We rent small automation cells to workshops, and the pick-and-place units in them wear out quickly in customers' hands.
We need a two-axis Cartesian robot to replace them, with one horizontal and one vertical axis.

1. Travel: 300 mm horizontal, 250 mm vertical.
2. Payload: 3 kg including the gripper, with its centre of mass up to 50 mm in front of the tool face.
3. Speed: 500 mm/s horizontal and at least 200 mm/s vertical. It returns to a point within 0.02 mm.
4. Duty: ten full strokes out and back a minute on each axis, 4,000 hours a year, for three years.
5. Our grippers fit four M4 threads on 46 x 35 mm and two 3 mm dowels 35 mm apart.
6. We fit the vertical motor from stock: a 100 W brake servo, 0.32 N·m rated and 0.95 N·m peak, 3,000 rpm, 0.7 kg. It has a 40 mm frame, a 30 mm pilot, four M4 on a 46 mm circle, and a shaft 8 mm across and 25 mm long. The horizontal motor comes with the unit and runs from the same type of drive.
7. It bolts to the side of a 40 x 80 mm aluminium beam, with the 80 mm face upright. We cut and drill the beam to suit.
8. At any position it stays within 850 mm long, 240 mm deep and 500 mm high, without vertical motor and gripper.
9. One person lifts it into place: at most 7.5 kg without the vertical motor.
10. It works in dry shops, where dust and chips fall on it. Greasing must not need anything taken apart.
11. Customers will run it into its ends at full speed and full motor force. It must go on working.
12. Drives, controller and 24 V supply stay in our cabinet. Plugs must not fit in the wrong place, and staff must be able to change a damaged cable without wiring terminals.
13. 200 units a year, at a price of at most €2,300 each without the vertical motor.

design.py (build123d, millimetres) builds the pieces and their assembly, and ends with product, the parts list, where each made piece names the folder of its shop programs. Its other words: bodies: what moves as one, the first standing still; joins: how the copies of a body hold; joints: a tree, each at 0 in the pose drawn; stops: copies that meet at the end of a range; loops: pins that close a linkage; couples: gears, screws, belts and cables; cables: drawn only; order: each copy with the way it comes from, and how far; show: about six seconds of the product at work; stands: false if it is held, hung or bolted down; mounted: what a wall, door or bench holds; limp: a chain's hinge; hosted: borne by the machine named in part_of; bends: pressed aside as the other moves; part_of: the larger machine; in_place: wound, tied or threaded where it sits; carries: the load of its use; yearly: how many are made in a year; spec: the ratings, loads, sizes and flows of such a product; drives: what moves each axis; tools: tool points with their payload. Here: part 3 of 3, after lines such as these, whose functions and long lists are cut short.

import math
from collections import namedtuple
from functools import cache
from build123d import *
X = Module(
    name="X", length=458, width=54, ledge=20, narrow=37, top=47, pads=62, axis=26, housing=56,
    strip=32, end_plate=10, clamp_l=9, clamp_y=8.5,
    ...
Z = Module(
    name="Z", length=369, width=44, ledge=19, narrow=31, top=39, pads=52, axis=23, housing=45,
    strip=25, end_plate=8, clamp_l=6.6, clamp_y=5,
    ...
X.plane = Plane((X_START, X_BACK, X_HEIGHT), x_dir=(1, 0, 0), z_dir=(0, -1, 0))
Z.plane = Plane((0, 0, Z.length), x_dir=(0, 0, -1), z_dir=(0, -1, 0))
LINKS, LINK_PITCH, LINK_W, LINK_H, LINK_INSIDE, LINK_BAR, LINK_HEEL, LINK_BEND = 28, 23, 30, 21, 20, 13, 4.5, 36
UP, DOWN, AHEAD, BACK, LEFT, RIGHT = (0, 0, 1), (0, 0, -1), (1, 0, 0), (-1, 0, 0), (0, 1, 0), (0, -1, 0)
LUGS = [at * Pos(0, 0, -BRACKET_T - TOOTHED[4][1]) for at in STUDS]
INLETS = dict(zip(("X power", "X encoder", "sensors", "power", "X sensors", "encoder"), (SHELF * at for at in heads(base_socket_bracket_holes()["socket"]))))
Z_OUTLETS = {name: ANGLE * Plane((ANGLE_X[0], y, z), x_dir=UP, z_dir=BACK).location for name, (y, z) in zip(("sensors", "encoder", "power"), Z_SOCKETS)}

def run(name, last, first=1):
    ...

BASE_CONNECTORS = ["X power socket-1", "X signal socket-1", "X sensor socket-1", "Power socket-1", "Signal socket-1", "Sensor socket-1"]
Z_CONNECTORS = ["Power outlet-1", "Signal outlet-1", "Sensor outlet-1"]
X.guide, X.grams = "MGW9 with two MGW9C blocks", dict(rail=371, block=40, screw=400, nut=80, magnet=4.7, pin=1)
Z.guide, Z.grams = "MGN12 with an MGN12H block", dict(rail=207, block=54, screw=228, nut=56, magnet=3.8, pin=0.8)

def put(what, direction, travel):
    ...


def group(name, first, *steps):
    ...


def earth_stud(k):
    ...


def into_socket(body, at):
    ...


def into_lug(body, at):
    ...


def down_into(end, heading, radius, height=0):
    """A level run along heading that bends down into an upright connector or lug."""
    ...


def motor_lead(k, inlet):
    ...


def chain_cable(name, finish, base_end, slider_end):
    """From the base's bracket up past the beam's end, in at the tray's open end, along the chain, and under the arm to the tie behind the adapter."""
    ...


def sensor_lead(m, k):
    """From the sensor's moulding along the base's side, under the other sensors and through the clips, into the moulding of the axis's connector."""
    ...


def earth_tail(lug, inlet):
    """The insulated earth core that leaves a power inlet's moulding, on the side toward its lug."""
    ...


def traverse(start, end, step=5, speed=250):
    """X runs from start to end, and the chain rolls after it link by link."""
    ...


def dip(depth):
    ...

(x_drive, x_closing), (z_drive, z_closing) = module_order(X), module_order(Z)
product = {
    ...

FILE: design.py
    # All supplies come from the cabinet, behind a 6 A breaker for the drives and a 1 A fuse for 24 V.
    # Its stop button drops both drives' enable and the brake's 24 V through a safety relay.
    # Each line is a ready-made cordset with a coding of its own; its connectors go into the brackets from behind, and no terminal lies open.
    #   X drive, 200 V three-phase, 1.1 A rated, 3.3 A peak: X power socket (S), 4 x 0.5 mm2, X power plug on the motor
    #   X drive, 5 V 0.2 A and data: X signal socket (A, 8 poles), shielded 3 pairs, X encoder plug on the motor
    #   Z drive, 200 V, 1.1 A rated, 3.3 A peak, and its brake output, 24 V 0.3 A: Power socket (M), 6 x 0.34 mm2 in the chain, Power outlet
    #   Z drive, 5 V 0.2 A and data: Signal socket (X), shielded 3 pairs in the chain, Signal outlet
    #   controller, 24 V 45 mA and three inputs: X sensor socket (B), three 3-core leads moulded onto the X limit, home and limit sensors
    #   controller, 24 V 45 mA and three inputs: Sensor socket (A, 5 poles), 5 x 0.14 mm2 in the chain, Sensor outlet, Sensor plug, likewise to the Z sensors
    #   protective earth: in the power cables to the X motor and the Power outlet; from each power socket to a stud of its own on the base's bracket;
    #     from a third stud, 2.5 mm2 in the chain, to the stud on the Z bracket. Both brackets lie on bare pads, under serrated washers;
    #     the tray is bonded to the X base through its plated brackets, on bare pads too.
    "cables": [
        motor_lead(0, "X power"), motor_lead(1, "X encoder"),
        chain_cable("sensors", "black rubber", down_into(into_socket("frame", INLETS["sensors"]), (-1, 1, 0), 14), into_socket("X slider", Z_OUTLETS["sensors"])),
        chain_cable("encoder", "black rubber", down_into(into_socket("frame", INLETS["encoder"]), (-2, 3, 0), 20), into_socket("X slider", Z_OUTLETS["encoder"])),
        chain_cable("earth", "green plastic", down_into(into_lug("frame", LUGS[2]), BACK, 9.5, 28), into_lug("X slider", LUGS[3])),
        chain_cable("power", "black rubber", [into_socket("frame", INLETS["power"])], into_socket("X slider", Z_OUTLETS["power"])),
        *(sensor_lead(m, k) for m in (X, Z) for k in range(3)),
        earth_tail(LUGS[0], "X power"), earth_tail(LUGS[1], "power"),
    ],
    # Screws and bearing rings go in with medium threadlocker; those in the earth path go in dry.
    "order": [
        {"put": ["X base-1"]}, *x_drive, *x_closing,
        put(run("X dowel", 2), RIGHT, 20), put("Adapter-1", RIGHT, 20), put(run("Adapter screw", 4), RIGHT, 25), put(run("Z dowel", 2), RIGHT, 15),
        group("Z module", "Z base-1", *z_drive), put("@Z module", RIGHT, 30), *z_closing,
        put(run("Tray bracket", 3), UP, 15), put(run("Tray bracket screw", 6), UP, 15),
        put("Chain tray-1", UP, 20), put(run("Tray screw", 4), UP, 35),
        put("Chain arm-1", UP, 20), put("Arm screw-1", UP, 25),
        put("Chain fixed end-1", UP, 30), put(run("Chain screw", 2), UP, 35),
        # The chain comes with its links snapped together, and is laid in whole
        *({"put": [link], "in_place": "opened"} for link in [*run("Chain link", LINKS), "Chain moving end-1"]),
        put(run("Chain screw", 4, 3), UP, 30),
        group("base sockets", "Base socket bracket-1", *earth_stud(0), *earth_stud(1), *earth_stud(2),
              put(BASE_CONNECTORS, UP, 16), put(run("Socket nut", 6), DOWN, 14)),
        put("@base sockets", LEFT, 20), put(run("Bracket washer", 2), LEFT, 15), put(run("Bracket screw", 2), LEFT, 15),
        group("Z sockets", "Z socket bracket-1", *earth_stud(3), put(Z_CONNECTORS, AHEAD, 13), put(run("Outlet nut", 3), BACK, 12)),
        put("@Z sockets", LEFT, 5), put(run("Bracket washer", 4, 3), LEFT, 15), put(run("Bracket screw", 4, 3), LEFT, 15), put("Sensor plug-1", BACK, 15),
        {"put": run("Cable tie", 3), "in_place": "tied"},
    ],
    "show": [*traverse(0, -200), *dip(225), *traverse(-200, 95), *dip(225), *traverse(95, 0)],
    "stands": False,
    "mounted": ["X base-1"],  # on the side of a beam as long as the base and flush with its top, such as a 40 x 80 bar, inside the machine's guard
    "part_of": "machine frame",
    "carries": [{"on": ["Z table-1"], "newtons": 30}],
    "spec": {"grams": 6400},
}
